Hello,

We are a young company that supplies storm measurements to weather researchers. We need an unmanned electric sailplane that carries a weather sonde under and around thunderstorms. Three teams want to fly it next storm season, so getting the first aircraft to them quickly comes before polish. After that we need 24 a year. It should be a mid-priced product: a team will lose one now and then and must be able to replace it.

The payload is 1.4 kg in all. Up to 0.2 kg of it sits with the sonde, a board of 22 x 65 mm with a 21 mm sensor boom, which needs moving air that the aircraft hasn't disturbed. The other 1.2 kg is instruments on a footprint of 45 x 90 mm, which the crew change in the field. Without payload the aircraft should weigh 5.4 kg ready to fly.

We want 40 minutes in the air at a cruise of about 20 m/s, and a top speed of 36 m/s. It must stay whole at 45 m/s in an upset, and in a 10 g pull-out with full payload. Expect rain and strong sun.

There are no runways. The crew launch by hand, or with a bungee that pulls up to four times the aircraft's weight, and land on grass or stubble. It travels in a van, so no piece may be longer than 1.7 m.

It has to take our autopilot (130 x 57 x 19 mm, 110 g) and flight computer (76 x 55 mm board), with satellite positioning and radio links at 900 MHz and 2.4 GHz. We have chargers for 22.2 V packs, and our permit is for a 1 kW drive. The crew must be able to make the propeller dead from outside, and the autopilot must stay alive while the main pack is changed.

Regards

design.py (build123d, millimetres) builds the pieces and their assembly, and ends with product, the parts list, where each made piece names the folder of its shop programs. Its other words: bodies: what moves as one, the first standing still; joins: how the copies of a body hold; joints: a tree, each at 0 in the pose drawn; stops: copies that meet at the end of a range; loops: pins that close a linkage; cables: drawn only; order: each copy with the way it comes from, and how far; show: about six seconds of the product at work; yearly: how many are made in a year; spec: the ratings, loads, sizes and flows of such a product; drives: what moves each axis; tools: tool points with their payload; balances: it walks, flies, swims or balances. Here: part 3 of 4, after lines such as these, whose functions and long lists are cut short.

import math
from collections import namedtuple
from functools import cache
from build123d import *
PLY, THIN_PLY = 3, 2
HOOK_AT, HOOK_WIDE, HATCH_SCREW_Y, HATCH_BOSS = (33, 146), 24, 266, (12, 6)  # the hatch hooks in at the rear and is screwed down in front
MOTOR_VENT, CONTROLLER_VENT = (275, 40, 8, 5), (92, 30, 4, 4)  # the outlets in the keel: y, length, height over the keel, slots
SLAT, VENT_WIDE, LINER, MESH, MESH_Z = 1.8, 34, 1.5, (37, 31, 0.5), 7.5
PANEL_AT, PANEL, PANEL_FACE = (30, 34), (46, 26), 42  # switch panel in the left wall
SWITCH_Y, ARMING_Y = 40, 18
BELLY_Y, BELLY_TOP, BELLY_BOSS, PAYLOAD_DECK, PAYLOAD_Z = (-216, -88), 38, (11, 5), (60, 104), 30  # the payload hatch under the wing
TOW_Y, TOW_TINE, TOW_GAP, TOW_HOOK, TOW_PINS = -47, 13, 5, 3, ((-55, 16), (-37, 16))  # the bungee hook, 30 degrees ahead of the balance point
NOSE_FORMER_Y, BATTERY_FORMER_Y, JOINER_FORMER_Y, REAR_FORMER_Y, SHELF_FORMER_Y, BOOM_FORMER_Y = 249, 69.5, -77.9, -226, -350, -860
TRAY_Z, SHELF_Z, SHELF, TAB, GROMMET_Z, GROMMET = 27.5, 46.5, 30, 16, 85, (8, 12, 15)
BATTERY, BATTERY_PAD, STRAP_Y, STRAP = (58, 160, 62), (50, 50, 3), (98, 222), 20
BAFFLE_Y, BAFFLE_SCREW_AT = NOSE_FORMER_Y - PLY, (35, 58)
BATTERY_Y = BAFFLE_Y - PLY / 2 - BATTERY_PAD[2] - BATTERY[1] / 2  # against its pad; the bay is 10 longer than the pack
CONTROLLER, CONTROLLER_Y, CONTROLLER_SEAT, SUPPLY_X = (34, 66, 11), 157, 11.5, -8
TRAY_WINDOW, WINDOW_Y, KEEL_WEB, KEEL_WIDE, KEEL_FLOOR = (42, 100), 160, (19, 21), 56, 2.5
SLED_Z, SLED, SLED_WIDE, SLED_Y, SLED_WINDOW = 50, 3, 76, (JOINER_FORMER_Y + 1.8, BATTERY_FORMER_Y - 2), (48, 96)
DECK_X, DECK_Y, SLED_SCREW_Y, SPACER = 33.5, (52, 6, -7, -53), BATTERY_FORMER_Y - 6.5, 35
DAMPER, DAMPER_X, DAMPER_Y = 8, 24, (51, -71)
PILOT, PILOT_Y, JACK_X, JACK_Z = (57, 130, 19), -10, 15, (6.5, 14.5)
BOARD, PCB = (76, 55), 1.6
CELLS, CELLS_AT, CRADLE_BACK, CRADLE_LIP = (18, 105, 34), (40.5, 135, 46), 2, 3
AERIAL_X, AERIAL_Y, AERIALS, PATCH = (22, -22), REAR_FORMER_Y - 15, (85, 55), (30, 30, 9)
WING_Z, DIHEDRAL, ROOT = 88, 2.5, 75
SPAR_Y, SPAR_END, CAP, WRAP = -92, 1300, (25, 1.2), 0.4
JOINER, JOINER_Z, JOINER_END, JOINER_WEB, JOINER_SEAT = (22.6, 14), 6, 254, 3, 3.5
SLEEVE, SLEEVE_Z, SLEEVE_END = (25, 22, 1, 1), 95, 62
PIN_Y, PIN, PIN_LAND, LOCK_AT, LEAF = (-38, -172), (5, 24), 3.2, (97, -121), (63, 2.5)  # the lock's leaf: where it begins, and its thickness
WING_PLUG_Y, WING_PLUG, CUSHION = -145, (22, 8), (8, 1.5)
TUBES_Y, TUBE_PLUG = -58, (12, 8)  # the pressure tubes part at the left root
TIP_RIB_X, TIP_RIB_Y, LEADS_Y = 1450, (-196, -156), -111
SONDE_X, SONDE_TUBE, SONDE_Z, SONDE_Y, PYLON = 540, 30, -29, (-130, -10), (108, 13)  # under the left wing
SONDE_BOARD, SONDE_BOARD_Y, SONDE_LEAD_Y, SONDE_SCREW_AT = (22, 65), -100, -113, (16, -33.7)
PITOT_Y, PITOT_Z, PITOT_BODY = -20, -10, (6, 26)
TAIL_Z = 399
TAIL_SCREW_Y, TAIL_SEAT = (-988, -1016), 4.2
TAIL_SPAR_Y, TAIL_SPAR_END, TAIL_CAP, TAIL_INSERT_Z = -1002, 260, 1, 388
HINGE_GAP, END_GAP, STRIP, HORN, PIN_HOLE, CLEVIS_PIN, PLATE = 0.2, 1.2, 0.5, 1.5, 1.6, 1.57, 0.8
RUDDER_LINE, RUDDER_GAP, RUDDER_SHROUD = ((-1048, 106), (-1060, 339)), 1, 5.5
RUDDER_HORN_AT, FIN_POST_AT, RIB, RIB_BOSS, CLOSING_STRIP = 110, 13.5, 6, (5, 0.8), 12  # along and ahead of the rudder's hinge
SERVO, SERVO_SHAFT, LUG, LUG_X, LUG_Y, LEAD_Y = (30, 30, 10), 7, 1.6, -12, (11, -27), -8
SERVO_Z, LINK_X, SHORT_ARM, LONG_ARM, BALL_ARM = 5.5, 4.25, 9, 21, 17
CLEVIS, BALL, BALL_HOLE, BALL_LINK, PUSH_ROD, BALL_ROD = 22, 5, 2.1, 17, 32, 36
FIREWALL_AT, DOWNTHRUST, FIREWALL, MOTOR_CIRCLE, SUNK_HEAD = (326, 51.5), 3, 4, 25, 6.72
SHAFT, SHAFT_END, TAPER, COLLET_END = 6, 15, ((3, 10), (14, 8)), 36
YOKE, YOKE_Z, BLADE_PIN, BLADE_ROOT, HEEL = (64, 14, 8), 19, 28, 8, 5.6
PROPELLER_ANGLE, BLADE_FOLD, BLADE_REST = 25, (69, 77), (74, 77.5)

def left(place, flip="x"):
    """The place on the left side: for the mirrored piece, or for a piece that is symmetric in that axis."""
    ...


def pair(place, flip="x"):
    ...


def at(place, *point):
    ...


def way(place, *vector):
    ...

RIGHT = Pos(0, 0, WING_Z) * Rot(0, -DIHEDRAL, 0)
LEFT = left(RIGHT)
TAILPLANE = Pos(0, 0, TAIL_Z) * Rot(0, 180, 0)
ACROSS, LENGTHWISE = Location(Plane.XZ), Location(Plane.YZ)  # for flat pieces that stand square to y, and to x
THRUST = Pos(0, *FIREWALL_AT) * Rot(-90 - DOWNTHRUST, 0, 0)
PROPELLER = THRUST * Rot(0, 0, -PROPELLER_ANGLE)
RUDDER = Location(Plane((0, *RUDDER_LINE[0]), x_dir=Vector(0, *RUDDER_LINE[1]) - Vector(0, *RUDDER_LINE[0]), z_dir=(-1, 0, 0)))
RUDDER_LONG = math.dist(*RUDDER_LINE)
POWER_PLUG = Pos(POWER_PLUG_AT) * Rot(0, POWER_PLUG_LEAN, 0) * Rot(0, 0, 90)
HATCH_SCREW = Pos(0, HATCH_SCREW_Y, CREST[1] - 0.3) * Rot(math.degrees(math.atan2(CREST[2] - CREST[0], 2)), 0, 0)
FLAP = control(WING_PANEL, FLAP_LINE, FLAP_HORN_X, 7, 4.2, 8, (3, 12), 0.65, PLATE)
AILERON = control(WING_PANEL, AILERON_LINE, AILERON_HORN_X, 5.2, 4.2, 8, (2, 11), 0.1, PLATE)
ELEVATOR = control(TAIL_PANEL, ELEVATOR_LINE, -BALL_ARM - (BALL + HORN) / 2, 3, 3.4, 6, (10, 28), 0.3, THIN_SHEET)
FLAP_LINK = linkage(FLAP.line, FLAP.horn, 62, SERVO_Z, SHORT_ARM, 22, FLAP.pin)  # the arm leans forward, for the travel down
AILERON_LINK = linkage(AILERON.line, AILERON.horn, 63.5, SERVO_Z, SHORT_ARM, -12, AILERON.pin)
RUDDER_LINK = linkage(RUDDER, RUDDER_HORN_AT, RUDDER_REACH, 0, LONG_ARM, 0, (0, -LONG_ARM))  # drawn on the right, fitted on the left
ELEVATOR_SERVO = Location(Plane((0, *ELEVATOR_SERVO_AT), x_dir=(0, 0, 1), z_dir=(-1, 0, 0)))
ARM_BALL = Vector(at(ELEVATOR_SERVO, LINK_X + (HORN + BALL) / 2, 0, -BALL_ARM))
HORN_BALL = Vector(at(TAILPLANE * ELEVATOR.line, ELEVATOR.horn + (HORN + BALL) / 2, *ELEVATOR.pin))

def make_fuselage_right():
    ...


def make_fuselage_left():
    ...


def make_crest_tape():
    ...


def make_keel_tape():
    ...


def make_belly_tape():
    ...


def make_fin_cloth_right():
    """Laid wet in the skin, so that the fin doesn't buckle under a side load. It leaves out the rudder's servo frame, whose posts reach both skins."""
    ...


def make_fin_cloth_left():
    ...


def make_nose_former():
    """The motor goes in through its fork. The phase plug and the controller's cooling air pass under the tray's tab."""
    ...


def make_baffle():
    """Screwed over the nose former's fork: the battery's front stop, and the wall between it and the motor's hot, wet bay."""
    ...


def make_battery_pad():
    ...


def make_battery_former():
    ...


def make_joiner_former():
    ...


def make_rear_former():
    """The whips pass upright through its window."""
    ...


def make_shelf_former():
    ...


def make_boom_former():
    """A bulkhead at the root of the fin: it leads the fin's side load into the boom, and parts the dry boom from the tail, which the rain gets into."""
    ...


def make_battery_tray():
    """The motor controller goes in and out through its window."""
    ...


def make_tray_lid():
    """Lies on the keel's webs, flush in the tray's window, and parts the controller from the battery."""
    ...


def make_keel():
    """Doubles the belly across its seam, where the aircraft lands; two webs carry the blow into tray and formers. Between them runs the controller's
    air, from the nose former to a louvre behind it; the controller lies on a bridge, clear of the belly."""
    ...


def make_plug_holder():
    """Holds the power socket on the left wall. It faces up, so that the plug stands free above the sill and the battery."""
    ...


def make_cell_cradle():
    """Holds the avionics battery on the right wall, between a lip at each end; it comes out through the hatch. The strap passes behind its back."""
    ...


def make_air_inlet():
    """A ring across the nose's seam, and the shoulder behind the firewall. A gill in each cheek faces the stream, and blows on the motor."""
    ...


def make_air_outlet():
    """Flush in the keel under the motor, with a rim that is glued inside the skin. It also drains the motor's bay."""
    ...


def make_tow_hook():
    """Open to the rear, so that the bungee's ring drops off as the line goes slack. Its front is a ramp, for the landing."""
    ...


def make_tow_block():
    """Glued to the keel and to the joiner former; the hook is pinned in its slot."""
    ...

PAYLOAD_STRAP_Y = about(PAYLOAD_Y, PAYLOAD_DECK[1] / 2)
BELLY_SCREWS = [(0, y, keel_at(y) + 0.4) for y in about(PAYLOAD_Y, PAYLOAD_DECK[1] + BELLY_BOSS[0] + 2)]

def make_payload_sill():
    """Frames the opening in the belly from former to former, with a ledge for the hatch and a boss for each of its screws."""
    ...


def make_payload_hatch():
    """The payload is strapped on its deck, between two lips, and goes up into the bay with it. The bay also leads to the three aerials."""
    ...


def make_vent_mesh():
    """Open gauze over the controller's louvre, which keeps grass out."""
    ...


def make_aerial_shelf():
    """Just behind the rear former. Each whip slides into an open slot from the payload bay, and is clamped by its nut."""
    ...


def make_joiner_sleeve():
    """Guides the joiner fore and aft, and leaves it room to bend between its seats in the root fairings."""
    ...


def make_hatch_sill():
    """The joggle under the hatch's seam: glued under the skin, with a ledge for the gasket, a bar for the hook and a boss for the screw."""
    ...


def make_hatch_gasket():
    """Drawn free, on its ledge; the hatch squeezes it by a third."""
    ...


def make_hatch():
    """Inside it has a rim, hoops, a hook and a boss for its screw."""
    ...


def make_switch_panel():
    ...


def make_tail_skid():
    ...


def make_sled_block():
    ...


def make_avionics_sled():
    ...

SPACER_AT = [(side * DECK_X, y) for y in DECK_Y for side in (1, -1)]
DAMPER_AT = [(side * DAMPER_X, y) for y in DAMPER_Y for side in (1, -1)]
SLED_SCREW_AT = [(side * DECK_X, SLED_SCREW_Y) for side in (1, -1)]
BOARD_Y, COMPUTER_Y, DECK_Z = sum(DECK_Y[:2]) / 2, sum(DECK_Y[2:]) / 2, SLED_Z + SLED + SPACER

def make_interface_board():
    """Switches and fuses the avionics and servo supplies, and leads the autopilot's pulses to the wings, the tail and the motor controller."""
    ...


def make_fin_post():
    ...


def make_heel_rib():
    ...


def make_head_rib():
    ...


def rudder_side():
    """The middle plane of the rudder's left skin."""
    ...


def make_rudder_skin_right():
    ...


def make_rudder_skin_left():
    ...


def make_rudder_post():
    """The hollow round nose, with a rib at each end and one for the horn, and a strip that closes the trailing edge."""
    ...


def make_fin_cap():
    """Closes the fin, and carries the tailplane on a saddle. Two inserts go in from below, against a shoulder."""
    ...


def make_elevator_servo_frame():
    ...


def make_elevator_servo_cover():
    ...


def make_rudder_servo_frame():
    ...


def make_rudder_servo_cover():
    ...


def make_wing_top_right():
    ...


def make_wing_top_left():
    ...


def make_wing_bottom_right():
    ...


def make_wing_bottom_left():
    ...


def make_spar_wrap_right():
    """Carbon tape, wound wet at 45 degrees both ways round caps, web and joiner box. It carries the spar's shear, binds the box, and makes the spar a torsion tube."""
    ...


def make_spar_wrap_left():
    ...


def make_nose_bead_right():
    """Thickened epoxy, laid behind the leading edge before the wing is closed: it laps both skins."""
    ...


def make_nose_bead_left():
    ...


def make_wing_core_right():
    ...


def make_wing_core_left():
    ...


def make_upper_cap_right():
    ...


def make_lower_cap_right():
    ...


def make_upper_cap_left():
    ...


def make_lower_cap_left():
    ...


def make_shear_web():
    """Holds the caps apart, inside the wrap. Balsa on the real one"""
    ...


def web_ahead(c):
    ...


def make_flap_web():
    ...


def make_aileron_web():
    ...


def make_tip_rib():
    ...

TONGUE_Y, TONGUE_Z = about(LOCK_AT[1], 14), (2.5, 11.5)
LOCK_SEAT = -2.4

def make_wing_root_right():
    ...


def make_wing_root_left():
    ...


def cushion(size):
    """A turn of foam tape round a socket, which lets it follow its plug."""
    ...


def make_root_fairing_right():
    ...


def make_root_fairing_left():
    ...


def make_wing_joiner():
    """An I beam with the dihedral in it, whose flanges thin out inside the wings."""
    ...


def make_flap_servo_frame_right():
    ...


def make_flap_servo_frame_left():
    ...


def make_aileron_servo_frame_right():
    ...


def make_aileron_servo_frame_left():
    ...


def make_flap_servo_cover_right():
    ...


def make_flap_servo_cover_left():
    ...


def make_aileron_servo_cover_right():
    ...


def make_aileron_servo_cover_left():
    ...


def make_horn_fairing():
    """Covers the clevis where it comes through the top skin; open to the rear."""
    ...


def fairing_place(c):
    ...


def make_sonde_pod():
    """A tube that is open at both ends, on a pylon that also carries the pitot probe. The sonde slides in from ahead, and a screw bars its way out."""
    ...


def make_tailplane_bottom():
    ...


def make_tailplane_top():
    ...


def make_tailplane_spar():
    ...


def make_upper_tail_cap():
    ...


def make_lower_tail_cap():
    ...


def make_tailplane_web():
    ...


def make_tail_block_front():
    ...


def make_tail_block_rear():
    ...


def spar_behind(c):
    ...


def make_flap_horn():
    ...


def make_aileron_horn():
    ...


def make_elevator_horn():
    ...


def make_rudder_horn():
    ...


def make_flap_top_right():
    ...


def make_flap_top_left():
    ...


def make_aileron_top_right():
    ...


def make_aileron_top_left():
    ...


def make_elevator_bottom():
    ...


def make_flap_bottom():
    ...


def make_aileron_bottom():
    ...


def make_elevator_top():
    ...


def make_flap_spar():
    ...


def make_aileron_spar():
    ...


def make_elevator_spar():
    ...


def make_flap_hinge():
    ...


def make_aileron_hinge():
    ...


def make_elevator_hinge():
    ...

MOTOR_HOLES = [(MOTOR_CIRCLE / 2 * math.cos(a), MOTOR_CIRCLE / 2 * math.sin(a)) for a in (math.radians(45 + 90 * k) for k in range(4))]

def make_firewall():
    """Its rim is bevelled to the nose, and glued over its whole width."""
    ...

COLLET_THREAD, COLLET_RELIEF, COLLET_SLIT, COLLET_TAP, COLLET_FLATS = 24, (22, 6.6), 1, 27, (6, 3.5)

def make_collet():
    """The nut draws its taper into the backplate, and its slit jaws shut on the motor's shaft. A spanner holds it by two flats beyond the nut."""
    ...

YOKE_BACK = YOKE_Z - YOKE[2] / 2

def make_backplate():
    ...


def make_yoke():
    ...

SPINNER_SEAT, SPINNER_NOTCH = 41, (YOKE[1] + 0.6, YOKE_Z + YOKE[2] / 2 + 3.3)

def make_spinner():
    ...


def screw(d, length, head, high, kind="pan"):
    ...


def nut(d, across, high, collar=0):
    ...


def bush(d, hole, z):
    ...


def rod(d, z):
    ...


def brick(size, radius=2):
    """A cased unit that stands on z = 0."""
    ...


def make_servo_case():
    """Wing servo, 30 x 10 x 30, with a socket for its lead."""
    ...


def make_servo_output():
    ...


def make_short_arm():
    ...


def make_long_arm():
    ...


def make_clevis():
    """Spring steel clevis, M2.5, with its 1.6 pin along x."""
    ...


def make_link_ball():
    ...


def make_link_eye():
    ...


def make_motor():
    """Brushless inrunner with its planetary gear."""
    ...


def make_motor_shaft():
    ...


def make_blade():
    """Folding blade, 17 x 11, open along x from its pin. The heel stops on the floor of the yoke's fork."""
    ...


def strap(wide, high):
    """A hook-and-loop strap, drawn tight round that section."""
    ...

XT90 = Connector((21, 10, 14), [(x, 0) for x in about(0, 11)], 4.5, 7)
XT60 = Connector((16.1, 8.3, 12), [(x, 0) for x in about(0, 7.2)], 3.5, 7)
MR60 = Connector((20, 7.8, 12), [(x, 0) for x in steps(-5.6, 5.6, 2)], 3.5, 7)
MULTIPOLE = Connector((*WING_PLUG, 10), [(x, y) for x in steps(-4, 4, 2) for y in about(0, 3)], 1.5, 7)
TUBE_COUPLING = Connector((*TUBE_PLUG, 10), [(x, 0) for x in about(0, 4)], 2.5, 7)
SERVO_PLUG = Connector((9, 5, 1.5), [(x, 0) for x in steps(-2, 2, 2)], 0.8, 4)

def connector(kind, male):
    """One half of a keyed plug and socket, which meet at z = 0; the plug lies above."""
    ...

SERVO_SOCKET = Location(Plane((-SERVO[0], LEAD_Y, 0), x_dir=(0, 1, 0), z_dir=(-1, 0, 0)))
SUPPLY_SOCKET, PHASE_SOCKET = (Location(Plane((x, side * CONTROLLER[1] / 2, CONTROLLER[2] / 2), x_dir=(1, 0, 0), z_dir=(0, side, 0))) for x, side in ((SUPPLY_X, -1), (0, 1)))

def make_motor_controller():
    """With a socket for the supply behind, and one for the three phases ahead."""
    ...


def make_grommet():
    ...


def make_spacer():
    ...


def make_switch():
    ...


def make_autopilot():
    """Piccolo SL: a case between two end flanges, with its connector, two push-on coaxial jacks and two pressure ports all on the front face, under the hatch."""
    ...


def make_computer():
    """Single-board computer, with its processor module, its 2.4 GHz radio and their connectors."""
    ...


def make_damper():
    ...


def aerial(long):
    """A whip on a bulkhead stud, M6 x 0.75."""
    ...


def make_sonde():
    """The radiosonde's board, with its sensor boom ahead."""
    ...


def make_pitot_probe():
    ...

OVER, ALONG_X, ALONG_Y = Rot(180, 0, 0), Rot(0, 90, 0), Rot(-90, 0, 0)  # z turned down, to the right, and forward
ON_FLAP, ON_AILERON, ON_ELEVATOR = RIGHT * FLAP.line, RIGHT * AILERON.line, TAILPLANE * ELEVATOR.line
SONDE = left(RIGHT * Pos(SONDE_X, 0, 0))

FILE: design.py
ARMS = [PROPELLER * Rot(0, 0, a) * Pos(BLADE_PIN, 0, YOKE_Z) for a in (0, 180)]
BAFFLE_BLOCKS = [Pos(side * BAFFLE_SCREW_AT[0], NOSE_FORMER_Y + PLY / 2, BAFFLE_SCREW_AT[1]) * ALONG_Y * OVER for side in (1, -1)]
BLOCKS = [*(Pos(x, y, SLED_Z) for x, y in SLED_SCREW_AT), *BAFFLE_BLOCKS]
SWITCH, ARMING = (Location(Plane((-PANEL_FACE, y, PANEL_AT[1]), x_dir=(0, 0, 1), z_dir=(-1, 0, 0))) for y in (SWITCH_Y, ARMING_Y))
ON_CRADLE = Pos(0, CONTROLLER_Y, CONTROLLER_SEAT)
WING_PLUGS, TUBE_PLUGS = (pair(RIGHT * Pos(ROOT, y, JOINER_Z) * LENGTHWISE) for y in (WING_PLUG_Y, TUBES_Y))
TRAY_TOP, TRAY_UNDER, PILOT_Z, SLEEVE_TOP = TRAY_Z + PLY / 2, TRAY_Z - PLY / 2, SLED_Z + SLED + DAMPER, SLEEVE_Z + SLEEVE[1] / 2
FRONT_LINK, REAR_LINK = Pos(ARM_BALL) * Rot(0, 0, 180), Pos(HORN_BALL) * ALONG_X
TOOL_SPACE = 40


def fitted(part, flip):
    """The places of a part of the linkages: right and left flap, right and left aileron, rudder."""
    return [*pair(RIGHT * part(FLAP_LINK), flip), *pair(RIGHT * part(AILERON_LINK), flip), left(part(RUDDER_LINK), flip)]


def rod_place(link):
    return link.first * Pos(0, ((link.second.position - link.first.position).length - PUSH_ROD) / 2, 0) * ALONG_Y * OVER


SERVOS = [*fitted(lambda link: link.servo, "z"), ELEVATOR_SERVO]
OUTPUTS = [*fitted(lambda link: link.arm, "y"), ELEVATOR_SERVO]
ARM_PINS, HORN_PINS = fitted(lambda link: link.first, "x"), fitted(lambda link: link.second, "x")
LUG_SEATS = [Pos(LUG_X, y, -LUG / 2) * OVER for y in LUG_Y]
LUGS = [*(place for seat in LUG_SEATS for place in [*fitted(lambda link: link.servo * seat, "x"), ELEVATOR_SERVO * seat])]

if __name__ == "__main__":
    insert_m4, insert_m3, spacer, servo_plug = bush(5, 4, (-6, 0)), bush(4, 3, (-4, 0)), make_spacer(), connector(SERVO_PLUG, True)
    pan_m3 = {length: screw(3, length, 5.6, 2.4) for length in (5, 6, 8, 10)}
    pan_m2x5, sunk_m4x12, tapping_screw = screw(2, 5, 4, 1.6), screw(4, 12, 8.96, 0, "sunk"), screw(2.2, 6.5, 4.2, 1.8)
    flap_web, aileron_web, shear_web, tip_rib = make_flap_web(), make_aileron_web(), make_shear_web(), make_tip_rib()
    flap_bottom, flap_spar, flap_horn, flap_hinge = make_flap_bottom(), make_flap_spar(), make_flap_horn(), make_flap_hinge()
    aileron_bottom, aileron_spar, aileron_horn, aileron_hinge = make_aileron_bottom(), make_aileron_spar(), make_aileron_horn(), make_aileron_hinge()
    servo_case, servo_output, short_arm, long_arm, clevis = make_servo_case(), make_servo_output(), make_short_arm(), make_long_arm(), make_clevis()
    sled_block, horn_fairing, blade, damper, link_ball, link_eye = make_sled_block(), make_horn_fairing(), make_blade(), make_damper(), make_link_ball(), make_link_eye()
    assembly = Compound(children=[
        Pos() * make_fuselage_right(),  # Fuselage right-1
        Pos() * make_fuselage_left(),  # Fuselage left-1
        THRUST * make_firewall(),  # Firewall-1
        Pos(0, NOSE_FORMER_Y, 0) * ACROSS * make_nose_former(),  # Nose former-1
        Pos(0, BATTERY_FORMER_Y, 0) * ACROSS * make_battery_former(),  # Battery former-1
        Pos(0, JOINER_FORMER_Y, 0) * ACROSS * make_joiner_former(),  # Joiner former-1
        Pos(0, REAR_FORMER_Y, 0) * ACROSS * make_rear_former(),  # Rear former-1
        Pos(0, SHELF_FORMER_Y, 0) * ACROSS * make_shelf_former(),  # Shelf former-1
        Pos(0, BOOM_FORMER_Y, 0) * ACROSS * make_boom_former(),  # Boom former-1
        Pos(0, BOOM_FORMER_Y, GROMMET_Z) * ACROSS * make_grommet(),  # Grommet-1
        Pos(0, 0, TRAY_Z) * make_battery_tray(),  # Battery tray-1
        Pos(0, WINDOW_Y, TRAY_Z) * make_tray_lid(),  # Tray lid-1
        Pos() * make_keel(),  # Keel-1
        Pos(0, BAFFLE_Y, 0) * ACROSS * make_baffle(),  # Baffle-1
        Pos(0, BAFFLE_Y - (PLY + BATTERY_PAD[2]) / 2, TRAY_TOP + BATTERY[2] / 2) * ACROSS * make_battery_pad(),  # Battery pad-1
        *[place * Pos(0, 0, 2 * PLY) * pan_m3[10] for place in BAFFLE_BLOCKS],  # Baffle screw
        Pos() * make_plug_holder(),  # Plug holder-1
        Pos() * make_crest_tape(),  # Crest tape-1
        Pos() * make_keel_tape(),  # Keel tape-1
        Pos() * make_belly_tape(),  # Belly tape-1
        Pos() * make_fin_cloth_right(),  # Fin cloth right-1
        Pos() * make_fin_cloth_left(),  # Fin cloth left-1
        Pos() * make_tow_block(),  # Tow block-1
        LENGTHWISE * make_tow_hook(),  # Tow hook-1
        *[Pos(0, y, z) * ALONG_X * Pos(0, 0, -6) * rod(3, (0, 12)) for y, z in TOW_PINS],  # Tow pin
        Pos() * make_payload_sill(),  # Payload sill-1
        Pos() * make_payload_hatch(),  # Payload hatch-1
        *[Pos(place) * OVER * sunk_m4x12 for place in BELLY_SCREWS],  # Payload screw
        *[Pos(0, y, PAYLOAD_Z - LINER) * strap(PAYLOAD_DECK[0] - 10, LINER) for y in PAYLOAD_STRAP_Y],  # Payload strap
        Pos() * make_cell_cradle(),  # Cell cradle-1
        Pos() * make_air_inlet(),  # Air inlet-1
        Pos() * make_air_outlet(),  # Air outlet-1
        Pos(0, CONTROLLER_VENT[0] + 1, MESH_Z) * make_vent_mesh(),  # Vent mesh-1
        Pos(0, 0, SHELF_Z) * make_aerial_shelf(),  # Aerial shelf-1
        Pos(0, SPAR_Y, SLEEVE_Z) * make_joiner_sleeve(),  # Joiner sleeve-1
        Pos() * make_hatch_sill(),  # Hatch sill-1
        Pos() * make_hatch_gasket(),  # Hatch gasket-1
        Pos() * make_hatch(),  # Hatch-1
        HATCH_SCREW * sunk_m4x12,  # Hatch screw-1
        Pos() * make_switch_panel(),  # Switch panel-1
        Pos() * make_tail_skid(),  # Tail skid-1
        RIGHT * make_root_fairing_right(),  # Root fairing right-1
        LEFT * make_root_fairing_left(),  # Root fairing left-1
        Pos(0, SPAR_Y, WING_Z + JOINER_Z) * ACROSS * make_wing_joiner(),  # Wing joiner-1
        *[place * insert_m4 for place in [*pair(RIGHT * Pos(*LOCK_AT, TONGUE_Z[0]) * OVER), *(Pos(0, y, TAIL_INSERT_Z) for y in TAIL_SCREW_Y), HATCH_SCREW * Pos(0, 0, -HATCH_BOSS[1]), *(Pos(p) * OVER * Pos(0, 0, -BELLY_BOSS[1]) for p in BELLY_SCREWS)]],  # Insert M4
        THRUST * make_motor(),  # Motor-1
        PROPELLER * make_motor_shaft(),  # Motor shaft-1
        *[THRUST * Pos(x, y, 0) * screw(3, 8, SUNK_HEAD, 0, "sunk") for x, y in MOTOR_HOLES],  # Motor screw
        PROPELLER * make_collet(),  # Collet-1
        PROPELLER * make_backplate(),  # Backplate-1
        PROPELLER * make_yoke(),  # Yoke-1
        PROPELLER * Pos(0, 0, YOKE_BACK + YOKE[2]) * bush(16, 8.4, (0, 1.6)),  # Propeller washer-1
        PROPELLER * Pos(0, 0, YOKE_BACK + YOKE[2] + 1.6) * nut(8, 13, 6.8),  # Propeller nut-1
        PROPELLER * make_spinner(),  # Spinner-1
        PROPELLER * Pos(0, 0, SPINNER_SEAT) * screw(3, 12, 5.5, 3, "cap"),  # Spinner screw-1
        *[arm * Rot(0, fold, 0) * blade for arm, fold in zip(ARMS, BLADE_FOLD)],  # Blade
        *[arm * Pos(0, YOKE[1] / 2, 0) * ALONG_Y * screw(3, 20, 5.5, 3, "cap") for arm in ARMS],  # Blade screw
        *[arm * Pos(0, -YOKE[1] / 2, 0) * ALONG_Y * OVER * nut(3, 5.5, 2.4, 1.6) for arm in ARMS],  # Blade nut
        Pos(0, BATTERY_Y, TRAY_TOP) * brick(BATTERY),  # Drive battery-1
        *[Pos(0, y, TRAY_UNDER) * strap(BATTERY[0], BATTERY[2] + PLY) for y in STRAP_Y],  # Battery strap
        ON_CRADLE * make_motor_controller(),  # Motor controller-1
        ON_CRADLE * Pos(0, 0, -CRADLE_BACK) * strap(CONTROLLER[0], CONTROLLER[2] + CRADLE_BACK),  # Controller strap-1
        ON_CRADLE * SUPPLY_SOCKET * connector(XT60, True),  # Supply plug-1
        ON_CRADLE * PHASE_SOCKET * connector(MR60, True),  # Phase plug-1
        POWER_PLUG * connector(XT90, False),  # Power socket-1
        POWER_PLUG * connector(XT90, True),  # Power plug-1
        ARMING * connector(XT60, False),  # Arming socket-1
        ARMING * connector(XT60, True),  # Arming plug-1
        SWITCH * make_switch(),  # Avionics switch-1
        *[place * sled_block for place in BLOCKS],  # Sled block
        *[place * insert_m3 for place in BLOCKS],  # Insert M3
        Pos(0, 0, SLED_Z) * make_avionics_sled(),  # Avionics sled-1
        *[Pos(x, y, SLED_Z + SLED) * pan_m3[8] for x, y in SLED_SCREW_AT],  # Sled screw
        *[Pos(x, y, SLED_Z + SLED) * damper for x, y in DAMPER_AT],  # Damper
        *[Pos(x, y, SLED_Z) * OVER * pan_m3[6] for x, y in DAMPER_AT],  # Damper screw
        *[Pos(x, y, PILOT_Z + 2) * pan_m3[5] for x, y in DAMPER_AT],  # Autopilot screw
        Pos(0, PILOT_Y, PILOT_Z) * make_autopilot(),  # Autopilot-1
        *[Pos(x, y, SLED_Z + SLED) * Rot(0, 0, 30) * spacer for x, y in SPACER_AT],  # Spacer
        *[Pos(x, y, 0) * seat * pan_m3[10] for seat in (Pos(0, 0, SLED_Z) * OVER, Pos(0, 0, DECK_Z + PCB)) for x, y in SPACER_AT],  # Deck screw

        Pos(0, BOARD_Y, DECK_Z) * make_interface_board(),  # Interface board-1
        Pos(0, COMPUTER_Y, DECK_Z) * make_computer(),  # Flight computer-1
        Pos(CELLS_AT) * brick(CELLS),  # Avionics battery-1
        Pos(CELLS_AT) * Pos(CRADLE_BACK / 2, 0, 0) * strap(CELLS[0] + CRADLE_BACK, CELLS[2]),  # Avionics strap-1
        Pos(0, SPAR_Y - 2, SLEEVE_TOP) * brick(PATCH),  # Satellite aerial-1
        Pos(AERIAL_X[0], AERIAL_Y, SHELF_Z + PLY / 2) * aerial(AERIALS[0]),  # Command aerial-1
        Pos(AERIAL_X[1], AERIAL_Y, SHELF_Z + PLY / 2) * aerial(AERIALS[1]),  # Network aerial-1
        *[Pos(x, AERIAL_Y, SHELF_Z - PLY / 2) * OVER * nut(6, 10, 3.2) for x in AERIAL_X],  # Aerial nut
        RUDDER * Pos(0, FIN_POST_AT, 0) * ACROSS * make_fin_post(),  # Fin post-1
        RUDDER * make_heel_rib(),  # Heel rib-1
        RUDDER * make_head_rib(),  # Head rib-1
        Pos() * make_fin_cap(),  # Fin cap-1
        *[RUDDER * Pos(x, 0, 0) * ALONG_X * rod(2, (0, 16)) for x in (-RUDDER_GAP - RIB, RUDDER_LONG + RUDDER_GAP + RIB - 16)],  # Rudder pin
        RUDDER * make_rudder_post(),  # Rudder post-1
        left(rudder_side(), "z") * make_rudder_skin_right(),  # Rudder skin right-1
        rudder_side() * make_rudder_skin_left(),  # Rudder skin left-1
        RUDDER * Pos(RUDDER_HORN_AT, 0, 0) * LENGTHWISE * make_rudder_horn(),  # Rudder horn-1
        left(RUDDER_LINK.servo) * make_rudder_servo_frame(),  # Rudder servo frame-1
        left(RUDDER_LINK.servo) * make_rudder_servo_cover(),  # Rudder servo cover-1
        ELEVATOR_SERVO * make_elevator_servo_frame(),  # Elevator servo frame-1
        ELEVATOR_SERVO * make_elevator_servo_cover(),  # Elevator servo cover-1
        TAILPLANE * make_tailplane_top(),  # Tailplane top-1
        TAILPLANE * make_tailplane_bottom(),  # Tailplane bottom-1
        TAILPLANE * Pos(0, TAIL_SPAR_Y, 0) * ACROSS * make_tailplane_spar(),  # Tailplane spar-1
        TAILPLANE * make_upper_tail_cap(),  # Upper tail cap-1
        TAILPLANE * make_lower_tail_cap(),  # Lower tail cap-1
        ON_ELEVATOR * Pos(0, web_ahead(ELEVATOR), 0) * ACROSS * make_tailplane_web(),  # Tailplane web-1
        TAILPLANE * make_tail_block_front(),  # Tail block front-1
        TAILPLANE * make_tail_block_rear(),  # Tail block rear-1
        *[Pos(0, y, TAIL_Z + TAIL_SEAT) * screw(4, 20, 7.6, 2.2, "button") for y in TAIL_SCREW_Y],  # Tail screw
        ON_ELEVATOR * Pos(0, 0, -ELEVATOR.plate / 2) * make_elevator_top(),  # Elevator top-1
        ON_ELEVATOR * make_elevator_bottom(),  # Elevator bottom-1
        ON_ELEVATOR * Pos(0, spar_behind(ELEVATOR), 0) * ACROSS * make_elevator_spar(),  # Elevator spar-1
        ON_ELEVATOR * Pos(ELEVATOR.horn, 0, 0) * LENGTHWISE * make_elevator_horn(),  # Elevator horn-1
        ON_ELEVATOR * Pos(0, 0, STRIP / 2) * make_elevator_hinge(),  # Elevator hinge-1
        *[place * link_ball for place in (FRONT_LINK, REAR_LINK)],  # Link ball
        *[place * link_eye for place in (FRONT_LINK, REAR_LINK)],  # Link eye
        Pos((ARM_BALL + HORN_BALL) / 2) * ALONG_Y * Pos(0, 0, BALL_ROD / 2) * rod(2, (-BALL_ROD, 0)),  # Elevator rod-1
        FRONT_LINK * OVER * Pos(0, 0, BALL / 2 + HORN) * screw(2, 10, 3.8, 2, "cap"),  # Arm ball screw-1
        FRONT_LINK * Pos(0, 0, BALL / 2) * nut(2, 4, 1.6),  # Arm ball nut-1
        REAR_LINK * OVER * Pos(0, 0, BALL / 2) * screw(2, 10, 3.8, 2, "cap"),  # Horn ball screw-1
        REAR_LINK * Pos(0, 0, BALL / 2 + HORN) * nut(2, 4, 1.6),  # Horn ball nut-1
        RIGHT * make_wing_top_right(),  # Wing top right-1
        LEFT * make_wing_top_left(),  # Wing top left-1
        RIGHT * make_wing_bottom_right(),  # Wing bottom right-1
        LEFT * make_wing_bottom_left(),  # Wing bottom left-1
        RIGHT * make_upper_cap_right(),  # Upper cap right-1
        LEFT * make_upper_cap_left(),  # Upper cap left-1
        RIGHT * make_lower_cap_right(),  # Lower cap right-1
        LEFT * make_lower_cap_left(),  # Lower cap left-1
        RIGHT * make_spar_wrap_right(),  # Spar wrap right-1
        LEFT * make_spar_wrap_left(),  # Spar wrap left-1
        RIGHT * make_nose_bead_right(),  # Nose bead right-1
        LEFT * make_nose_bead_left(),  # Nose bead left-1
        RIGHT * make_wing_core_right(),  # Wing core right-1
        LEFT * make_wing_core_left(),  # Wing core left-1
        RIGHT * make_wing_root_right(),  # Wing root right-1
        LEFT * make_wing_root_left(),  # Wing root left-1
        *[place * shear_web for place in pair(RIGHT * Pos(0, SPAR_Y, 0) * ACROSS, "z")],  # Shear web
        *[place * flap_web for place in pair(ON_FLAP * Pos(0, web_ahead(FLAP), 0) * ACROSS, "z")],  # Flap web
        *[place * aileron_web for place in pair(ON_AILERON * Pos(0, web_ahead(AILERON), 0) * ACROSS, "z")],  # Aileron web
        *[place * tip_rib for place in pair(RIGHT * Pos(TIP_RIB_X, 0, 0) * LENGTHWISE, "z")],  # Tip rib
        *[place * rod(PIN[0], (0, PIN[1])) for y in PIN_Y for place in pair(RIGHT * Pos(ROOT - PIN[1] / 2, y, JOINER_Z) * ALONG_X)],  # Incidence pin
        *[place * sunk_m4x12 for place in pair(RIGHT * Pos(*LOCK_AT, LOCK_SEAT) * OVER)],  # Lock screw
        *[place * connector(MULTIPOLE, False) for place in WING_PLUGS],  # Wing socket
        *[place * connector(MULTIPOLE, True) for place in WING_PLUGS],  # Wing plug
        *[place * cushion(WING_PLUG) for place in WING_PLUGS],  # Socket cushion
        TUBE_PLUGS[1] * cushion(TUBE_PLUG),  # Coupling cushion-1
        TUBE_PLUGS[1] * connector(TUBE_COUPLING, False),  # Tube socket-1
        TUBE_PLUGS[1] * connector(TUBE_COUPLING, True),  # Tube plug-1
        *[place * horn_fairing for c in (FLAP, AILERON) for place in pair(RIGHT * fairing_place(c))],  # Horn fairing
        RIGHT * FLAP_LINK.servo * make_flap_servo_frame_right(),  # Flap servo frame right-1
        left(RIGHT * FLAP_LINK.servo) * make_flap_servo_frame_left(),  # Flap servo frame left-1
        RIGHT * FLAP_LINK.servo * make_flap_servo_cover_right(),  # Flap servo cover right-1
        left(RIGHT * FLAP_LINK.servo) * make_flap_servo_cover_left(),  # Flap servo cover left-1
        RIGHT * AILERON_LINK.servo * make_aileron_servo_frame_right(),  # Aileron servo frame right-1
        left(RIGHT * AILERON_LINK.servo) * make_aileron_servo_frame_left(),  # Aileron servo frame left-1
        RIGHT * AILERON_LINK.servo * make_aileron_servo_cover_right(),  # Aileron servo cover right-1
        left(RIGHT * AILERON_LINK.servo) * make_aileron_servo_cover_left(),  # Aileron servo cover left-1
        ON_FLAP * make_flap_top_right(),  # Flap top right-1
        left(ON_FLAP) * make_flap_top_left(),  # Flap top left-1
        *[place * flap_bottom for place in pair(ON_FLAP * Pos(0, 0, -FLAP.plate / 2), "z")],  # Flap bottom
        *[place * flap_spar for place in pair(ON_FLAP * Pos(0, spar_behind(FLAP), 0) * ACROSS, "z")],  # Flap spar
        *[place * flap_horn for place in pair(ON_FLAP * Pos(FLAP.horn, 0, 0) * LENGTHWISE, "z")],  # Flap horn
        *[place * flap_hinge for place in pair(ON_FLAP * Pos(0, 0, STRIP / 2), "z")],  # Flap hinge
        ON_AILERON * make_aileron_top_right(),  # Aileron top right-1
        left(ON_AILERON) * make_aileron_top_left(),  # Aileron top left-1
        *[place * aileron_bottom for place in pair(ON_AILERON * Pos(0, 0, -AILERON.plate / 2), "z")],  # Aileron bottom
        *[place * aileron_spar for place in pair(ON_AILERON * Pos(0, spar_behind(AILERON), 0) * ACROSS, "z")],  # Aileron spar
        *[place * aileron_horn for place in pair(ON_AILERON * Pos(AILERON.horn, 0, 0) * LENGTHWISE, "z")],  # Aileron horn
        *[place * aileron_hinge for place in pair(ON_AILERON * Pos(0, 0, STRIP / 2), "z")],  # Aileron hinge
        *[place * servo_case for place in SERVOS],  # Servo
        *[place * SERVO_SOCKET * servo_plug for place in SERVOS],  # Servo plug
        *[place * servo_output for place in OUTPUTS],  # Servo output
        *[place * short_arm for place in OUTPUTS[:4]],  # Short arm
        *[place * long_arm for place in OUTPUTS[4:]],  # Long arm
        *[place * Pos(LINK_X + HORN / 2, 0, 0) * ALONG_X * pan_m2x5 for place in OUTPUTS],  # Arm screw
        *[place * tapping_screw for place in LUGS],  # Servo screw
        *[place * clevis for place in ARM_PINS + HORN_PINS],  # Clevis
        *[place * rod(2.5, (-PUSH_ROD, 0)) for place in fitted(rod_place, "x")],  # Push rod
        SONDE * make_sonde_pod(),  # Sonde pod-1
        SONDE * Pos(0, 0, SONDE_Z) * make_sonde(),  # Sonde-1
        SONDE * Pos(*SONDE_SCREW_AT, SONDE_Z) * ALONG_X * tapping_screw,  # Sonde screw-1
        SONDE * Pos(0, PITOT_Y, PITOT_Z) * ALONG_Y * make_pitot_probe(),  # Pitot probe-1
    ])


# Pieces


def made(material, finish, *names, **words):
    return {name: {"folder": name.lower().replace(" ", "_"), "material": material, "finish": finish, **words} for name in names}


def bought(name, material, finish, grams, **words):
    return {"bought": name, "material": material, "finish": finish, "grams": grams, **words}


def thread(d, pitch, start, end, male=False):
    return {"male": male, "d": d, "pitch": pitch, "from": list(start), "to": list(end)}


def handed(*names):
    return [f"{name} {side}" for name in names for side in ("right", "left")]


def copies(name, *numbers):
    return [f"{name}-{n}" for n in numbers]


def one(*names):
    return [f"{name}-1" for name in names]


MOTOR_NAME = "brushless motor 1 kW with planetary gear 6.7:1, 22 V 50 A"
SERVO_NAME = "digital wing servo 30 x 10 x 30, metal gears, 6 to 8.4 V, 1.0 N m at 7.4 V"
LINK_NAME = "ball link M2, ball 4.8"
CAP_NAME, TAIL_CAP_NAME = "pultruded carbon strip 25 x 1.2, 1220 long", "pultruded carbon strip 3 x 1, 520 long"

PIECES = {
    **made("ASA", "white plastic", *handed("Fuselage", "Wing top", "Wing bottom", "Flap top", "Aileron top", "Rudder skin")),
    **made("ASA", "white plastic", "Flap bottom", "Aileron bottom", "Tailplane top", "Tailplane bottom", "Elevator top", "Elevator bottom"),
    **made("plywood", "plywood", "Nose former", "Battery former", "Joiner former", "Rear former", "Shelf former", "Boom former", "Battery tray", "Tray lid", "Baffle", "Aerial shelf", "Fin post"),
    **made("plywood", "plywood", "Shear web", "Flap web", "Aileron web", "Tip rib", "Flap spar", "Aileron spar", "Tailplane spar", "Tailplane web", "Elevator spar"),
    **made("PA12", "white paint", "Hatch", "Switch panel", "Tail skid", "Fin cap", "Rudder post", "Rudder servo cover", "Elevator servo cover", "Horn fairing", "Sonde pod"),
    **made("PA12", "white paint", "Air inlet", "Air outlet", "Keel", "Tow block", "Payload hatch", *handed("Root fairing", "Flap servo cover", "Aileron servo cover")),
    **made("PA12", "white plastic", "Hatch sill", "Payload sill", "Cell cradle", "Plug holder", "Sled block", "Heel rib", "Head rib", "Tail block front", "Tail block rear", "Rudder servo frame", "Elevator servo frame"),
    **made("PA12", "white plastic", *handed("Wing root", "Flap servo frame", "Aileron servo frame")),
    **made("fabric", "#d8c27a plastic", "Flap hinge", "Aileron hinge", "Elevator hinge", flexible=True),
    **made("fabric", "black fabric", "Vent mesh"),
    **made("foam", "dark grey foam", "Battery pad"),
    **made("stainless steel 304", "stainless steel", "Tow hook"),
    **made("brass C260", "brass", "Flap horn", "Aileron horn", "Rudder horn", "Elevator horn"),
    **made("phenolic laminate", "#6b4a2b plastic", "Firewall", "Avionics sled"),
    **made("aluminium 6063-T6", "aluminium", "Joiner sleeve"),
    **made("aluminium 7075-T6", "aluminium", "Wing joiner", "Yoke"),
    **made("aluminium 7075-T6", "aluminium", "Collet", threads=[thread(8, 1, (0, 0, COLLET_THREAD), (0, 0, COLLET_END), True), thread(3, 0.5, (0, 0, COLLET_END), (0, 0, COLLET_TAP))]),
    **made("aluminium 6061-T6", "aluminium", "Backplate", "Spinner"),
    **made("FR4", "green", "Interface board"),
    "Hatch gasket": bought("self-adhesive soft foam tape 5 x 3", "foam", "dark grey foam", 1),
    "Grommet": bought("grommet 8 for a hole of 12 in a wall of 3", "rubber EPDM", "black rubber", 0.6),
    **{name: bought(CAP_NAME, "carbon fibre", "black plastic", 57) for name in handed("Upper cap", "Lower cap")},
    **{name: bought("carbon tape 25 wide, 130 g/m2, two plies wetted with epoxy", "carbon fibre", "black plastic", 61) for name in handed("Spar wrap")},
    **{name: bought("epoxy resin, thickened with microballoons", "epoxy", "#d9d2b8 plastic", 11) for name in handed("Nose bead")},
    **{name: bought("two-part polyurethane resin, poured, which rises to a rigid foam of 35 kg/m3", "resin", "#d9d2a0 plastic", 79) for name in handed("Wing core")},
    **{f"{seam} tape": bought("glass tape 25 wide, two plies wetted with epoxy", "glass fibre", "#d5dcc8 plastic", grams) for seam, grams in (("Crest", 16), ("Keel", 12), ("Belly", 1.3))},
    **{name: bought("glass cloth 163 g/m2, one ply wetted with epoxy", "glass fibre", "#d5dcc8 plastic", 10) for name in handed("Fin cloth")},
    **{name: bought("double-sided foam tape 8 x 1.5", "foam", "dark grey foam", 0.1) for name in ("Socket cushion", "Coupling cushion")},
    **{name: bought(TAIL_CAP_NAME, "carbon fibre", "black plastic", 2.4) for name in ("Upper tail cap", "Lower tail cap")},
    "Motor": bought(MOTOR_NAME, "aluminium", "black paint", 325, threads=[thread(3, 0.5, (x, y, -FIREWALL), (x, y, -FIREWALL - 6)) for x, y in MOTOR_HOLES]),
    "Motor shaft": bought(MOTOR_NAME, "steel", "steel", 8),
    "Blade": bought("folding propeller blade 17 x 11, root 8", "carbon fibre", "#77787a plastic", 17),
    "Blade screw": bought("fitted bolt for a folding blade, M3 x 20, 12.9, plain shank 13.5", "steel", "zinc steel", 1.6, threads=[thread(3, 0.5, (0, 0, -13.5), (0, 0, -20), True)]),
    "Motor controller": bought("brushless speed controller 6S 80 A, potted, with brake and low-voltage cut-off; opto input, and opto telemetry of volts, amps and heat", "plastic", "blue plastic", 75),
    "Supply plug": bought("XT60 plug, 60 A", "PA6", "yellow plastic", 4),
    "Phase plug": bought("MR60 plug, 3 poles, 60 A", "PA6", "yellow plastic", 5),
    "Drive battery": bought("lithium polymer pack 6S 22.2 V 9 Ah, with its own protection board and thermistor inside", "plastic", "#2b3a67 plastic", 1330),
    "Avionics battery": bought("lithium polymer pack 2S 7.4 V 2.2 Ah 20 C, with its own protection board and thermistor inside", "plastic", "#2b3a67 plastic", 125),
    **{name: bought("hook-and-loop strap 20 x 300", "fabric", "black fabric", 4) for name in ("Battery strap", "Payload strap")},
    **{name: bought("hook-and-loop strap 20 x 150", "fabric", "black fabric", 2) for name in ("Avionics strap", "Controller strap")},
    "Power socket": bought("XT90 connector, panel half, 90 A", "PA6", "yellow plastic", 8),
    "Power plug": bought("XT90 connector, battery half, 90 A", "PA6", "yellow plastic", 8),
    "Arming socket": bought("XT60 arming socket, 60 A", "PA6", "yellow plastic", 4),
    "Arming plug": bought("XT60 arming plug with a fuse of 60 A", "PA6", "red plastic", 5),
    "Wing socket": bought("multipole wing socket, 6 ways 5 A", "PA6", "green plastic", 2),
    "Wing plug": bought("multipole wing plug, 6 ways 5 A", "PA6", "green plastic", 2),
    "Tube socket": bought("push-in coupling for two 3 mm tubes, socket half", "PA6", "white plastic", 1),
    "Tube plug": bought("push-in coupling for two 3 mm tubes, plug half with seals", "PA6", "white plastic", 1),
    "Servo plug": bought("keyed servo plug, 3 ways 3 A", "PA6", "black plastic", 0.2),
    "Autopilot": bought("Piccolo SL autopilot with 900 MHz radio, 5 to 30 V 4 W", "aluminium", "#30343a paint", 110),
    "Flight computer": bought("single-board computer with 2.4 GHz radio, 5 V 2 W", "FR4", "green plastic", 40),
    "Satellite aerial": bought("active GPS patch aerial 30 x 30, 3.3 V", "plastic", "black plastic", 18),
    **{name: bought(f"whip aerial {band}, bulkhead stud", "plastic", "black plastic", grams, threads=[thread(6, 0.75, (0, 0, 0), (0, 0, -9), True)])
       for name, band, grams in (("Command aerial", "900 MHz", 12), ("Network aerial", "2.4 GHz", 9))},
    "Damper": bought("rubber mount 8 x 8, M3 inside both ends", "rubber", "black rubber", 1.5, threads=[thread(3, 0.5, (0, 0, 0), (0, 0, 3.6)), thread(3, 0.5, (0, 0, DAMPER), (0, 0, DAMPER - 3.6))]),
    "Spacer": bought("hexagon spacer M3 x 35, tapped both ends", "PA6", "black plastic", 0.9, threads=[thread(3, 0.5, (0, 0, 0), (0, 0, 10)), thread(3, 0.5, (0, 0, SPACER), (0, 0, SPACER - 10))]),
    "Sonde": bought("radiosonde sensor board: pressure, temperature, humidity; 5 V 0.2 W", "FR4", "green plastic", 12),
    "Pitot probe": bought("pitot-static probe 4 x 90", "aluminium", "aluminium", 5),
    "Servo": bought(SERVO_NAME, "aluminium", "dark grey paint", 25),
    "Servo output": bought(SERVO_NAME, "steel", "steel", 2, threads=[thread(2, 0.4, (3.5, 0, 0), (-1.5, 0, 0))]),
    "Short arm": bought("servo arm 9, spline 5", "aluminium", "black paint", 0.6),
    "Long arm": bought("servo arm 21, spline 5", "aluminium", "black paint", 0.8),
    "Clevis": bought("spring steel clevis M2.5, pin 1.6, clips on", "spring steel", "brass", 1.3, flexible=True, threads=[thread(2.5, 0.45, (0, CLEVIS, 0), (0, CLEVIS - 8, 0))]),
    "Link ball": bought(LINK_NAME, "brass", "brass", 0.3),
    "Link eye": bought(LINK_NAME, "PA6", "black plastic", 0.3, threads=[thread(2, 0.4, (0, BALL_LINK, 0), (0, BALL_LINK - 9, 0))]),
    **{name: {"bought": size} for name, size in {
        "Insert M4": "INSERT M4x6", "Insert M3": "INSERT M3x4", "Avionics switch": "SWITCH rocker", "Rudder pin": "ISO2338 2x16", "Incidence pin": "ISO2338 5x24",
        "Sled screw": "ISO7045 M3x8", "Damper screw": "ISO7045 M3x6", "Autopilot screw": "ISO7045 M3x5", "Deck screw": "ISO7045 M3x10", "Baffle screw": "ISO7045 M3x10", "Tow pin": "ISO2338 3x12", "Aerial nut": "ISO4035 M6x0.75",
    }.items()},
    **{name: {"bought": size, "finish": "zinc steel"} for name, size in {  # in the weather
        "Motor screw": "ISO10642 M3x8", "Propeller washer": "ISO7089 M8", "Propeller nut": "ISO4032 M8x1", "Spinner screw": "ISO4762 M3x12", "Blade nut": "ISO10511 M3",
        "Tail screw": "ISO7380 M4x20", "Lock screw": "ISO10642 M4x12", "Hatch screw": "ISO10642 M4x12", "Payload screw": "ISO10642 M4x12", "Elevator rod": f"ROD M2x{BALL_ROD}", "Push rod": f"ROD M2.5x{PUSH_ROD}",
        "Arm ball screw": "ISO4762 M2x10", "Arm ball nut": "ISO4032 M2", "Horn ball screw": "ISO4762 M2x10", "Horn ball nut": "ISO4032 M2",
        "Arm screw": "ISO7045 M2x5", "Servo screw": "TAPPING 2.2x6.5", "Sonde screw": "TAPPING 2.2x6.5",
    }.items()},
}

# Axes. Servos, arms, rods and their screws are numbered as in SURFACES

SURFACES = ["right flap", "left flap", "right aileron", "left aileron", "rudder", "elevator"]
HINGES = [*pair(ON_FLAP * Pos(0, 0, STRIP / 2)), *pair(ON_AILERON * Pos(0, 0, STRIP / 2)), RUDDER, ON_ELEVATOR * Pos(ELEVATOR.span[1], 0, STRIP / 2) * Rot(0, 180, 0)]
THROWS = [(-5, 60)] * 2 + [(-20, 12)] * 2 + [(-25, 25), (-20, 20)]
LEVERAGE = [(1.1, 1.85)] * 2 + [(1.2, 1.26)] * 2 + [(1, 1), (1.4, 2.3)]  # of each linkage: the least and the most over its throw
STRIPS = [*copies("Flap hinge", 1, 2), *copies("Aileron hinge", 1, 2), None, "Elevator hinge-1"]
ARM_COPIES = [*copies("Short arm", 1, 2, 3, 4), *copies("Long arm", 1, 2)]
SERVO_RATED, SERVO_PEAK, SERVO_SPEED = 0.6, 1, 400
BLADES = ["right blade", "left blade"]
OPEN = {name: -fold for name, fold in zip(BLADES, BLADE_FOLD)}
FOLDED = {name: 0 for name in BLADES}


def wing_surface(kind, n):
    return [f"{kind} bottom-{n}", f"{kind} horn-{n}", f"{kind} spar-{n}", f"{handed(kind + ' top')[n - 1]}-1"]


SURFACE_COPIES = [
    *(wing_surface(kind, n) for kind in ("Flap", "Aileron") for n in (1, 2)),
    one("Rudder post", "Rudder horn", "Rudder skin right", "Rudder skin left"),
    one("Elevator top", "Elevator horn", "Elevator spar", "Elevator bottom"),
]
BODIES = {
    "frame": [],
    "propeller": [*one("Motor shaft", "Collet", "Backplate", "Yoke", "Propeller washer", "Propeller nut", "Spinner", "Spinner screw"), *copies("Blade screw", 1, 2), *copies("Blade nut", 1, 2)],
    **{name: [f"Blade-{n}"] for n, name in enumerate(BLADES, 1)},
    **{name: list(parts) for name, parts in zip(SURFACES, SURFACE_COPIES)},
    **{f"{name} arm": [f"Servo output-{n}", ARM_COPIES[n - 1], f"Arm screw-{n}"] for n, name in enumerate(SURFACES, 1)},
    **{f"{name} rod": [f"Push rod-{n}", *copies("Clevis", n, n + 5)] for n, name in enumerate(SURFACES[:5], 1)},
    "elevator rod": ["Elevator rod-1", *copies("Link eye", 1, 2)],
}
BODIES["elevator"] += ["Link ball-2", "Horn ball screw-1", "Horn ball nut-1"]
BODIES["elevator arm"] += one("Link ball", "Arm ball screw", "Arm ball nut")


def pivot(place, axis=(1, 0, 0)):
    return {"at": at(place, 0, 0, 0), "axis": way(place, *axis)}


def hinge(name, on, place, axis=(1, 0, 0), **words):
    return {"name": name, "type": "hinge", "on": on, "moves": name, **pivot(place, axis), **words}


JOINTS = [
    hinge("propeller", "frame", THRUST, (0, 0, 1), after=OPEN),
    *(hinge(name, "propeller", arm, (0, 1, 0), range=[-fold, rest - fold], holds_by="load", lifted=True) for name, arm, fold, rest in zip(BLADES, ARMS, BLADE_FOLD, BLADE_REST)),
    *(hinge(name, "frame", place, range=list(throw), **({"flexes": strip} if strip else {})) for name, place, throw, strip in zip(SURFACES, HINGES, THROWS, STRIPS)),
    *(hinge(f"{name} arm", "frame", place) for name, place in zip(SURFACES, OUTPUTS)),
    *(hinge(f"{name} rod", f"{name} arm", place) for name, place in zip(SURFACES, ARM_PINS)),
    {"name": "elevator rod", "type": "ball", "on": "elevator arm", "moves": "elevator rod", **pivot(FRONT_LINK, (0, 0, 1))},
]
LOOPS = [
    *({"between": [f"{name} rod", name], **pivot(place)} for name, place in zip(SURFACES, HORN_PINS)),
    {"between": ["elevator rod", "elevator"], "type": "ball", **pivot(REAR_LINK, (0, 0, 1))},
]
DRIVES = [
    {"joint": "propeller", "by": one("Motor", "Motor shaft"), "rated": 1.2, "peak": 1.8, "speed": 7000 * 6, "brake": True},  # the brake is electric and holds nothing at rest
    *({"joint": name, "by": [f"Servo-{n}", f"Servo output-{n}"], "rated": round(SERVO_RATED * least, 2), "peak": round(SERVO_PEAK * least, 2), "speed": round(SERVO_SPEED / most)}
      for n, (name, (least, most)) in enumerate(zip(SURFACES, LEVERAGE), 1)),
]

# Joins and order of assembly

HALVES = one(*handed("Fuselage"))
FORMERS = one("Nose former", "Battery former", "Joiner former", "Rear former", "Shelf former", "Boom former")
UP, DOWN, AHEAD, ASTERN, STARBOARD, PORT = (0, 0, 1), (0, 0, -1), (0, 1, 0), (0, -1, 0), (1, 0, 0), (-1, 0, 0)
NOSE, TAIL_IN, OFF_HATCH = way(THRUST, 0, 0, 1), way(THRUST, 0, 0, -1), way(HATCH_SCREW, 0, 0, 1)


def glue(firsts, seconds):
    return [[a, b, "glue"] for a in firsts for b in seconds]


def put(parts, way=None, travel=TOOL_SPACE, **words):
    return {"put": [parts] if isinstance(parts, str) else list(parts), **({"from": list(way), "travel": travel} if way else {}), **words}


def group(name, *steps):
    return {"group": name, "steps": list(steps)}


def surface_joins(k):
    plate, horn, spar, curved = SURFACE_COPIES[k]
    return glue([plate, curved], [horn, spar]) + glue([plate], [curved, STRIPS[k]])


def surface_group(k, up):
    plate, *rest = SURFACE_COPIES[k]
    return group(SURFACES[k], put(plate), *(put(part, up) for part in [STRIPS[k], *rest]))


def servo_steps(k, inward):
    """Plugs the servo in, puts it with its arm into the bay, and screws it down."""
    n, shaft = k + 1, way(OUTPUTS[k], 1, 0, 0)
    servo = group(f"{SURFACES[k]} servo", put([f"Servo-{n}", f"Servo output-{n}"]), put(ARM_COPIES[k], shaft, 10), put(f"Arm screw-{n}", shaft, 10), put(f"Servo plug-{n}", -Vector(shaft), 10))
    return [servo, put(f"@{SURFACES[k]} servo", inward), put(copies("Servo screw", n, n + 6), inward)]


def rod_steps(k, side):
    n, lengthwise = k + 1, Vector(way(ARM_PINS[k], 0, 1, 0))
    rod = group(f"{SURFACES[k]} rod", put(f"Push rod-{n}"), put(f"Clevis-{n}", -lengthwise, 10), put(f"Clevis-{n + 5}", lengthwise, 10))
    return [rod, put(f"@{SURFACES[k]} rod", side)]


def wing(n):
    """The joins of the right (1) or the left (2) panel, and the steps that build it and slide it on."""
    side, frame, sign = [("right", RIGHT, 1), ("left", LEFT, -1)][n - 1]
    up, down, out, inboard = way(frame, 0, 0, 1), way(frame, 0, 0, -1), way(frame, sign, 0, 0), way(frame, -sign, 0, 0)
    top, bottom, upper, lower, root, fairing = (f"{name} {side}-1" for name in ("Wing top", "Wing bottom", "Upper cap", "Lower cap", "Wing root", "Root fairing"))
    wrap, bead, core = (f"{name} {side}-1" for name in ("Spar wrap", "Nose bead", "Wing core"))
    frames, covers = ([f"{kind} servo {name} {side}-1" for kind in ("Flap", "Aileron")] for name in ("frame", "cover"))
    plugs, sockets = ([f"Wing {half}-{n}", *[f"Tube {half}-1"] * (side == "left")] for half in ("plug", "socket"))
    cushions = [f"Socket cushion-{n}", "Coupling cushion-1"][: len(sockets)]
    webs, rib, web = [f"Flap web-{n}", f"Aileron web-{n}"], f"Tip rib-{n}", f"Shear web-{n}"
    pins, blisters, flap, aileron = copies("Incidence pin", n, n + 2), copies("Horn fairing", n, n + 2), n - 1, n + 1
    joins = [
        *glue([top, bottom], [root, wrap, bead, core, *webs, rib, *frames]), *glue([upper, lower], [root, web, wrap]), *glue([top], [bottom, *blisters]),
        *glue([bottom], [STRIPS[flap], STRIPS[aileron]]), *glue([root], [web, wrap, *pins, *plugs]),
        *surface_joins(flap), *surface_joins(aileron), *glue([fairing], [HALVES[n - 1], "Joiner sleeve-1", *cushions]), *([a, b, "glue"] for a, b in zip(cushions, sockets)),
    ]
    build = [
        put(bottom), group(f"{side} spar", put(root), put(web, out), put(lower, down), put(upper, up), put(wrap, in_place="wound")), put(f"@{side} spar", up),
        put(rib, up), put(webs, up),
        surface_group(flap, up), put(f"@{SURFACES[flap]}", up), surface_group(aileron, up), put(f"@{SURFACES[aileron]}", up),
        *rod_steps(flap, up), *rod_steps(aileron, up), put(frames, up), put(bead, in_place="poured"), put(top, up), put(core, in_place="poured"), put(blisters, up),
        *servo_steps(flap, down), *servo_steps(aileron, down), put(covers, down), put([*pins, *plugs], inboard),
    ]
    if side == "left":
        joins += glue(["Sonde pod-1"], [bottom, "Pitot probe-1"])
        build += [put("Sonde pod-1", down), put(["Sonde-1", "Pitot probe-1"], AHEAD, 120), put("Sonde screw-1", inboard, 10)]
    root_steps = [put(fairing, out, JOINER_END), put(f"Insert M4-{n}", down, 10), put(cushions, out), put(sockets, out)]
    return joins, root_steps, [group(f"{side} wing", *build), put(f"@{side} wing", out, JOINER_END), put(f"Lock screw-{n}", down)]


WING_JOINS, ROOT_STEPS, WING_STEPS = (a + b for a, b in zip(wing(1), wing(2)))
TAIL_BLOCKS, FIN_RIBS, TAIL_SKINS = one("Tail block front", "Tail block rear"), one("Heel rib", "Head rib"), one("Tailplane top", "Tailplane bottom")
LOUVRES, TAIL_CAPS = one("Air inlet", "Air outlet"), one("Upper tail cap", "Lower tail cap")
TAPES = one("Crest tape", "Keel tape", "Belly tape")
BAYS = [*handed("Flap servo {}", "Aileron servo {}"), "Rudder servo {}", "Elevator servo {}"]
JOINS = [
    *glue(HALVES, [*FORMERS, *FIN_RIBS, *LOUVRES, *TAPES, *one("Firewall", "Battery tray", "Keel", "Joiner sleeve", "Hatch sill", "Tail skid", "Fin post", "Fin cap")]),
    *glue(HALVES, one("Rudder servo frame", "Elevator servo frame", "Tow block", "Payload sill", "Aerial shelf")),
    *glue(HALVES[:1], [HALVES[1], "Cell cradle-1"]),
    *glue(HALVES[1:], one("Switch panel", "Plug holder")),
    *glue(one("Battery tray", "Keel"), FORMERS[:2]),
    *glue(["Keel-1"], one("Battery tray", "Vent mesh")),
    ["Tray lid-1", "Keel-1", "rests"],
    *glue(["Aerial shelf-1"], ["Rear former-1"]),
    *glue(["Battery former-1"], copies("Sled block", 1, 2)),
    *glue(["Nose former-1"], copies("Sled block", 3, 4)),
    *glue(["Joiner former-1"], one("Joiner sleeve", "Tow block")),
    *glue(["Tow block-1"], ["Tow hook-1", *copies("Tow pin", 1, 2)]),
    *([*one(a, b), "glue"] for a, b in (("Firewall", "Air inlet"), ("Baffle", "Battery pad"), ("Plug holder", "Power socket"))),
    *glue(["Hatch sill-1"], ["Hatch gasket-1"]),
    *glue(["Switch panel-1"], one("Arming socket", "Avionics switch")),  # bedded in sealant, and the switch snaps in as well
    *glue(["Boom former-1"], ["Grommet-1"]),  # bedded in sealant, and filled with it round the leads
    *glue(["Joiner sleeve-1"], ["Satellite aerial-1"]),  # on foam tape
    *glue(["Rudder post-1"], SURFACE_COPIES[4][1:]),
    *glue(TAIL_SKINS, [*TAIL_BLOCKS, "Tailplane web-1"]),
    *glue(TAIL_SKINS[:1], [TAIL_SKINS[1], "Elevator hinge-1"]),
    *glue(["Tailplane spar-1"], [*TAIL_CAPS, *TAIL_BLOCKS]),
    *([a, b, "glue"] for a, b in [*zip(HALVES, one(*handed("Fin cloth"))), *zip(TAIL_SKINS, TAIL_CAPS), *zip(FIN_RIBS, copies("Rudder pin", 1, 2))]),
    *surface_joins(5),
    *WING_JOINS,
    # The covers are taped on, and peel off
    *([*one(bay.format("frame"), bay.format("cover")), "glue"] for bay in BAYS),
    # The knurled inserts are melted in
    *([f"Insert M3-{n}", f"Sled block-{n}", "press"] for n in range(1, 5)),
    *([f"Insert M4-{n}", seat, "press"] for n, seat in enumerate(one(*handed("Root fairing"), "Fin cap", "Fin cap", "Hatch sill", "Payload sill", "Payload sill"), 1)),
    # The straps close on themselves by hook and loop
    *([strap, held, "tie"] for strap in copies("Battery strap", 1, 2) for held in one("Drive battery", "Battery tray")),
    *(["Avionics strap-1", held, "tie"] for held in one("Avionics battery", "Cell cradle")),
    *(["Controller strap-1", held, "tie"] for held in one("Motor controller", "Keel")),
    *([strap, "Payload hatch-1", "tie"] for strap in copies("Payload strap", 1, 2)),
    # The plugs hold by their sprung contacts, and pull out by hand
    *([*one(f"{name} plug", f"{name} socket"), "press"] for name in ("Power", "Arming")),
    *([plug, "Motor controller-1", "press"] for plug in one("Supply plug", "Phase plug")),
    *([f"Servo plug-{n}", f"Servo-{n}", "press"] for n in range(1, 7)),
    # The collet is closed by its taper and the propeller nut, and has no screw across the slit
    ["Collet-1", "Motor shaft-1", "clamp"],
    # Thread locker, which lets go under a tool; on the rods once their lengths are set
    *(join for n in range(1, 6) for join in glue([f"Push rod-{n}"], copies("Clevis", n, n + 5))),
    *glue(["Elevator rod-1"], copies("Link eye", 1, 2)),
    *glue(["Motor-1"], copies("Motor screw", 1, 2, 3, 4)),
    *glue(["Collet-1"], one("Propeller nut", "Spinner screw")),
    *([f"Arm screw-{n}", f"Servo output-{n}", "glue"] for n in range(1, 7)),
    *([*one(f"{end} ball screw", f"{end} ball nut"), "glue"] for end in ("Arm", "Horn")),
]

RUDDER_UP, RUDDER_DOWN, UP_AND_OUT = way(RUDDER, 1, 0, 0), way(RUDDER, -1, 0, 0), (0, 0, 130)
ORDER = [
    put("Fuselage right-1"),
    put(one("Fin cloth right", "Cell cradle", "Air inlet", "Air outlet", "Payload sill"), PORT, 130),
    group(
        "battery bay",
        put("Keel-1"), put("Vent mesh-1", UP), put("Battery tray-1", UP), put("Nose former-1", AHEAD), put("Battery former-1", ASTERN),
        put(copies("Sled block", 1, 2), ASTERN), put(copies("Insert M3", 1, 2), UP),
        *(step for n in (3, 4) for step in (group(f"baffle block {n}", put(f"Sled block-{n}"), put(f"Insert M3-{n}", ASTERN, 10)), put(f"@baffle block {n}", AHEAD))),
    ),
    put("@battery bay", PORT, 130),
    group("tow hook", put("Tow block-1"), put("Tow hook-1", DOWN), put(copies("Tow pin", 1, 2), PORT, 13)),
    put("@tow hook", PORT, 130),
    put(one("Firewall", "Joiner former", "Rear former", "Shelf former", "Boom former", "Fin post", "Elevator servo frame"), PORT, 130),
    put(one("Joiner sleeve", "Aerial shelf"), PORT, 130), put(TAPES, in_place="threaded"),
    group("fin cap", put("Fin cap-1"), put(copies("Insert M4", 3, 4), DOWN, 12)),
    put("@fin cap", PORT, 80), put("Grommet-1", AHEAD, 10), put("Hatch sill-1", PORT, 130),
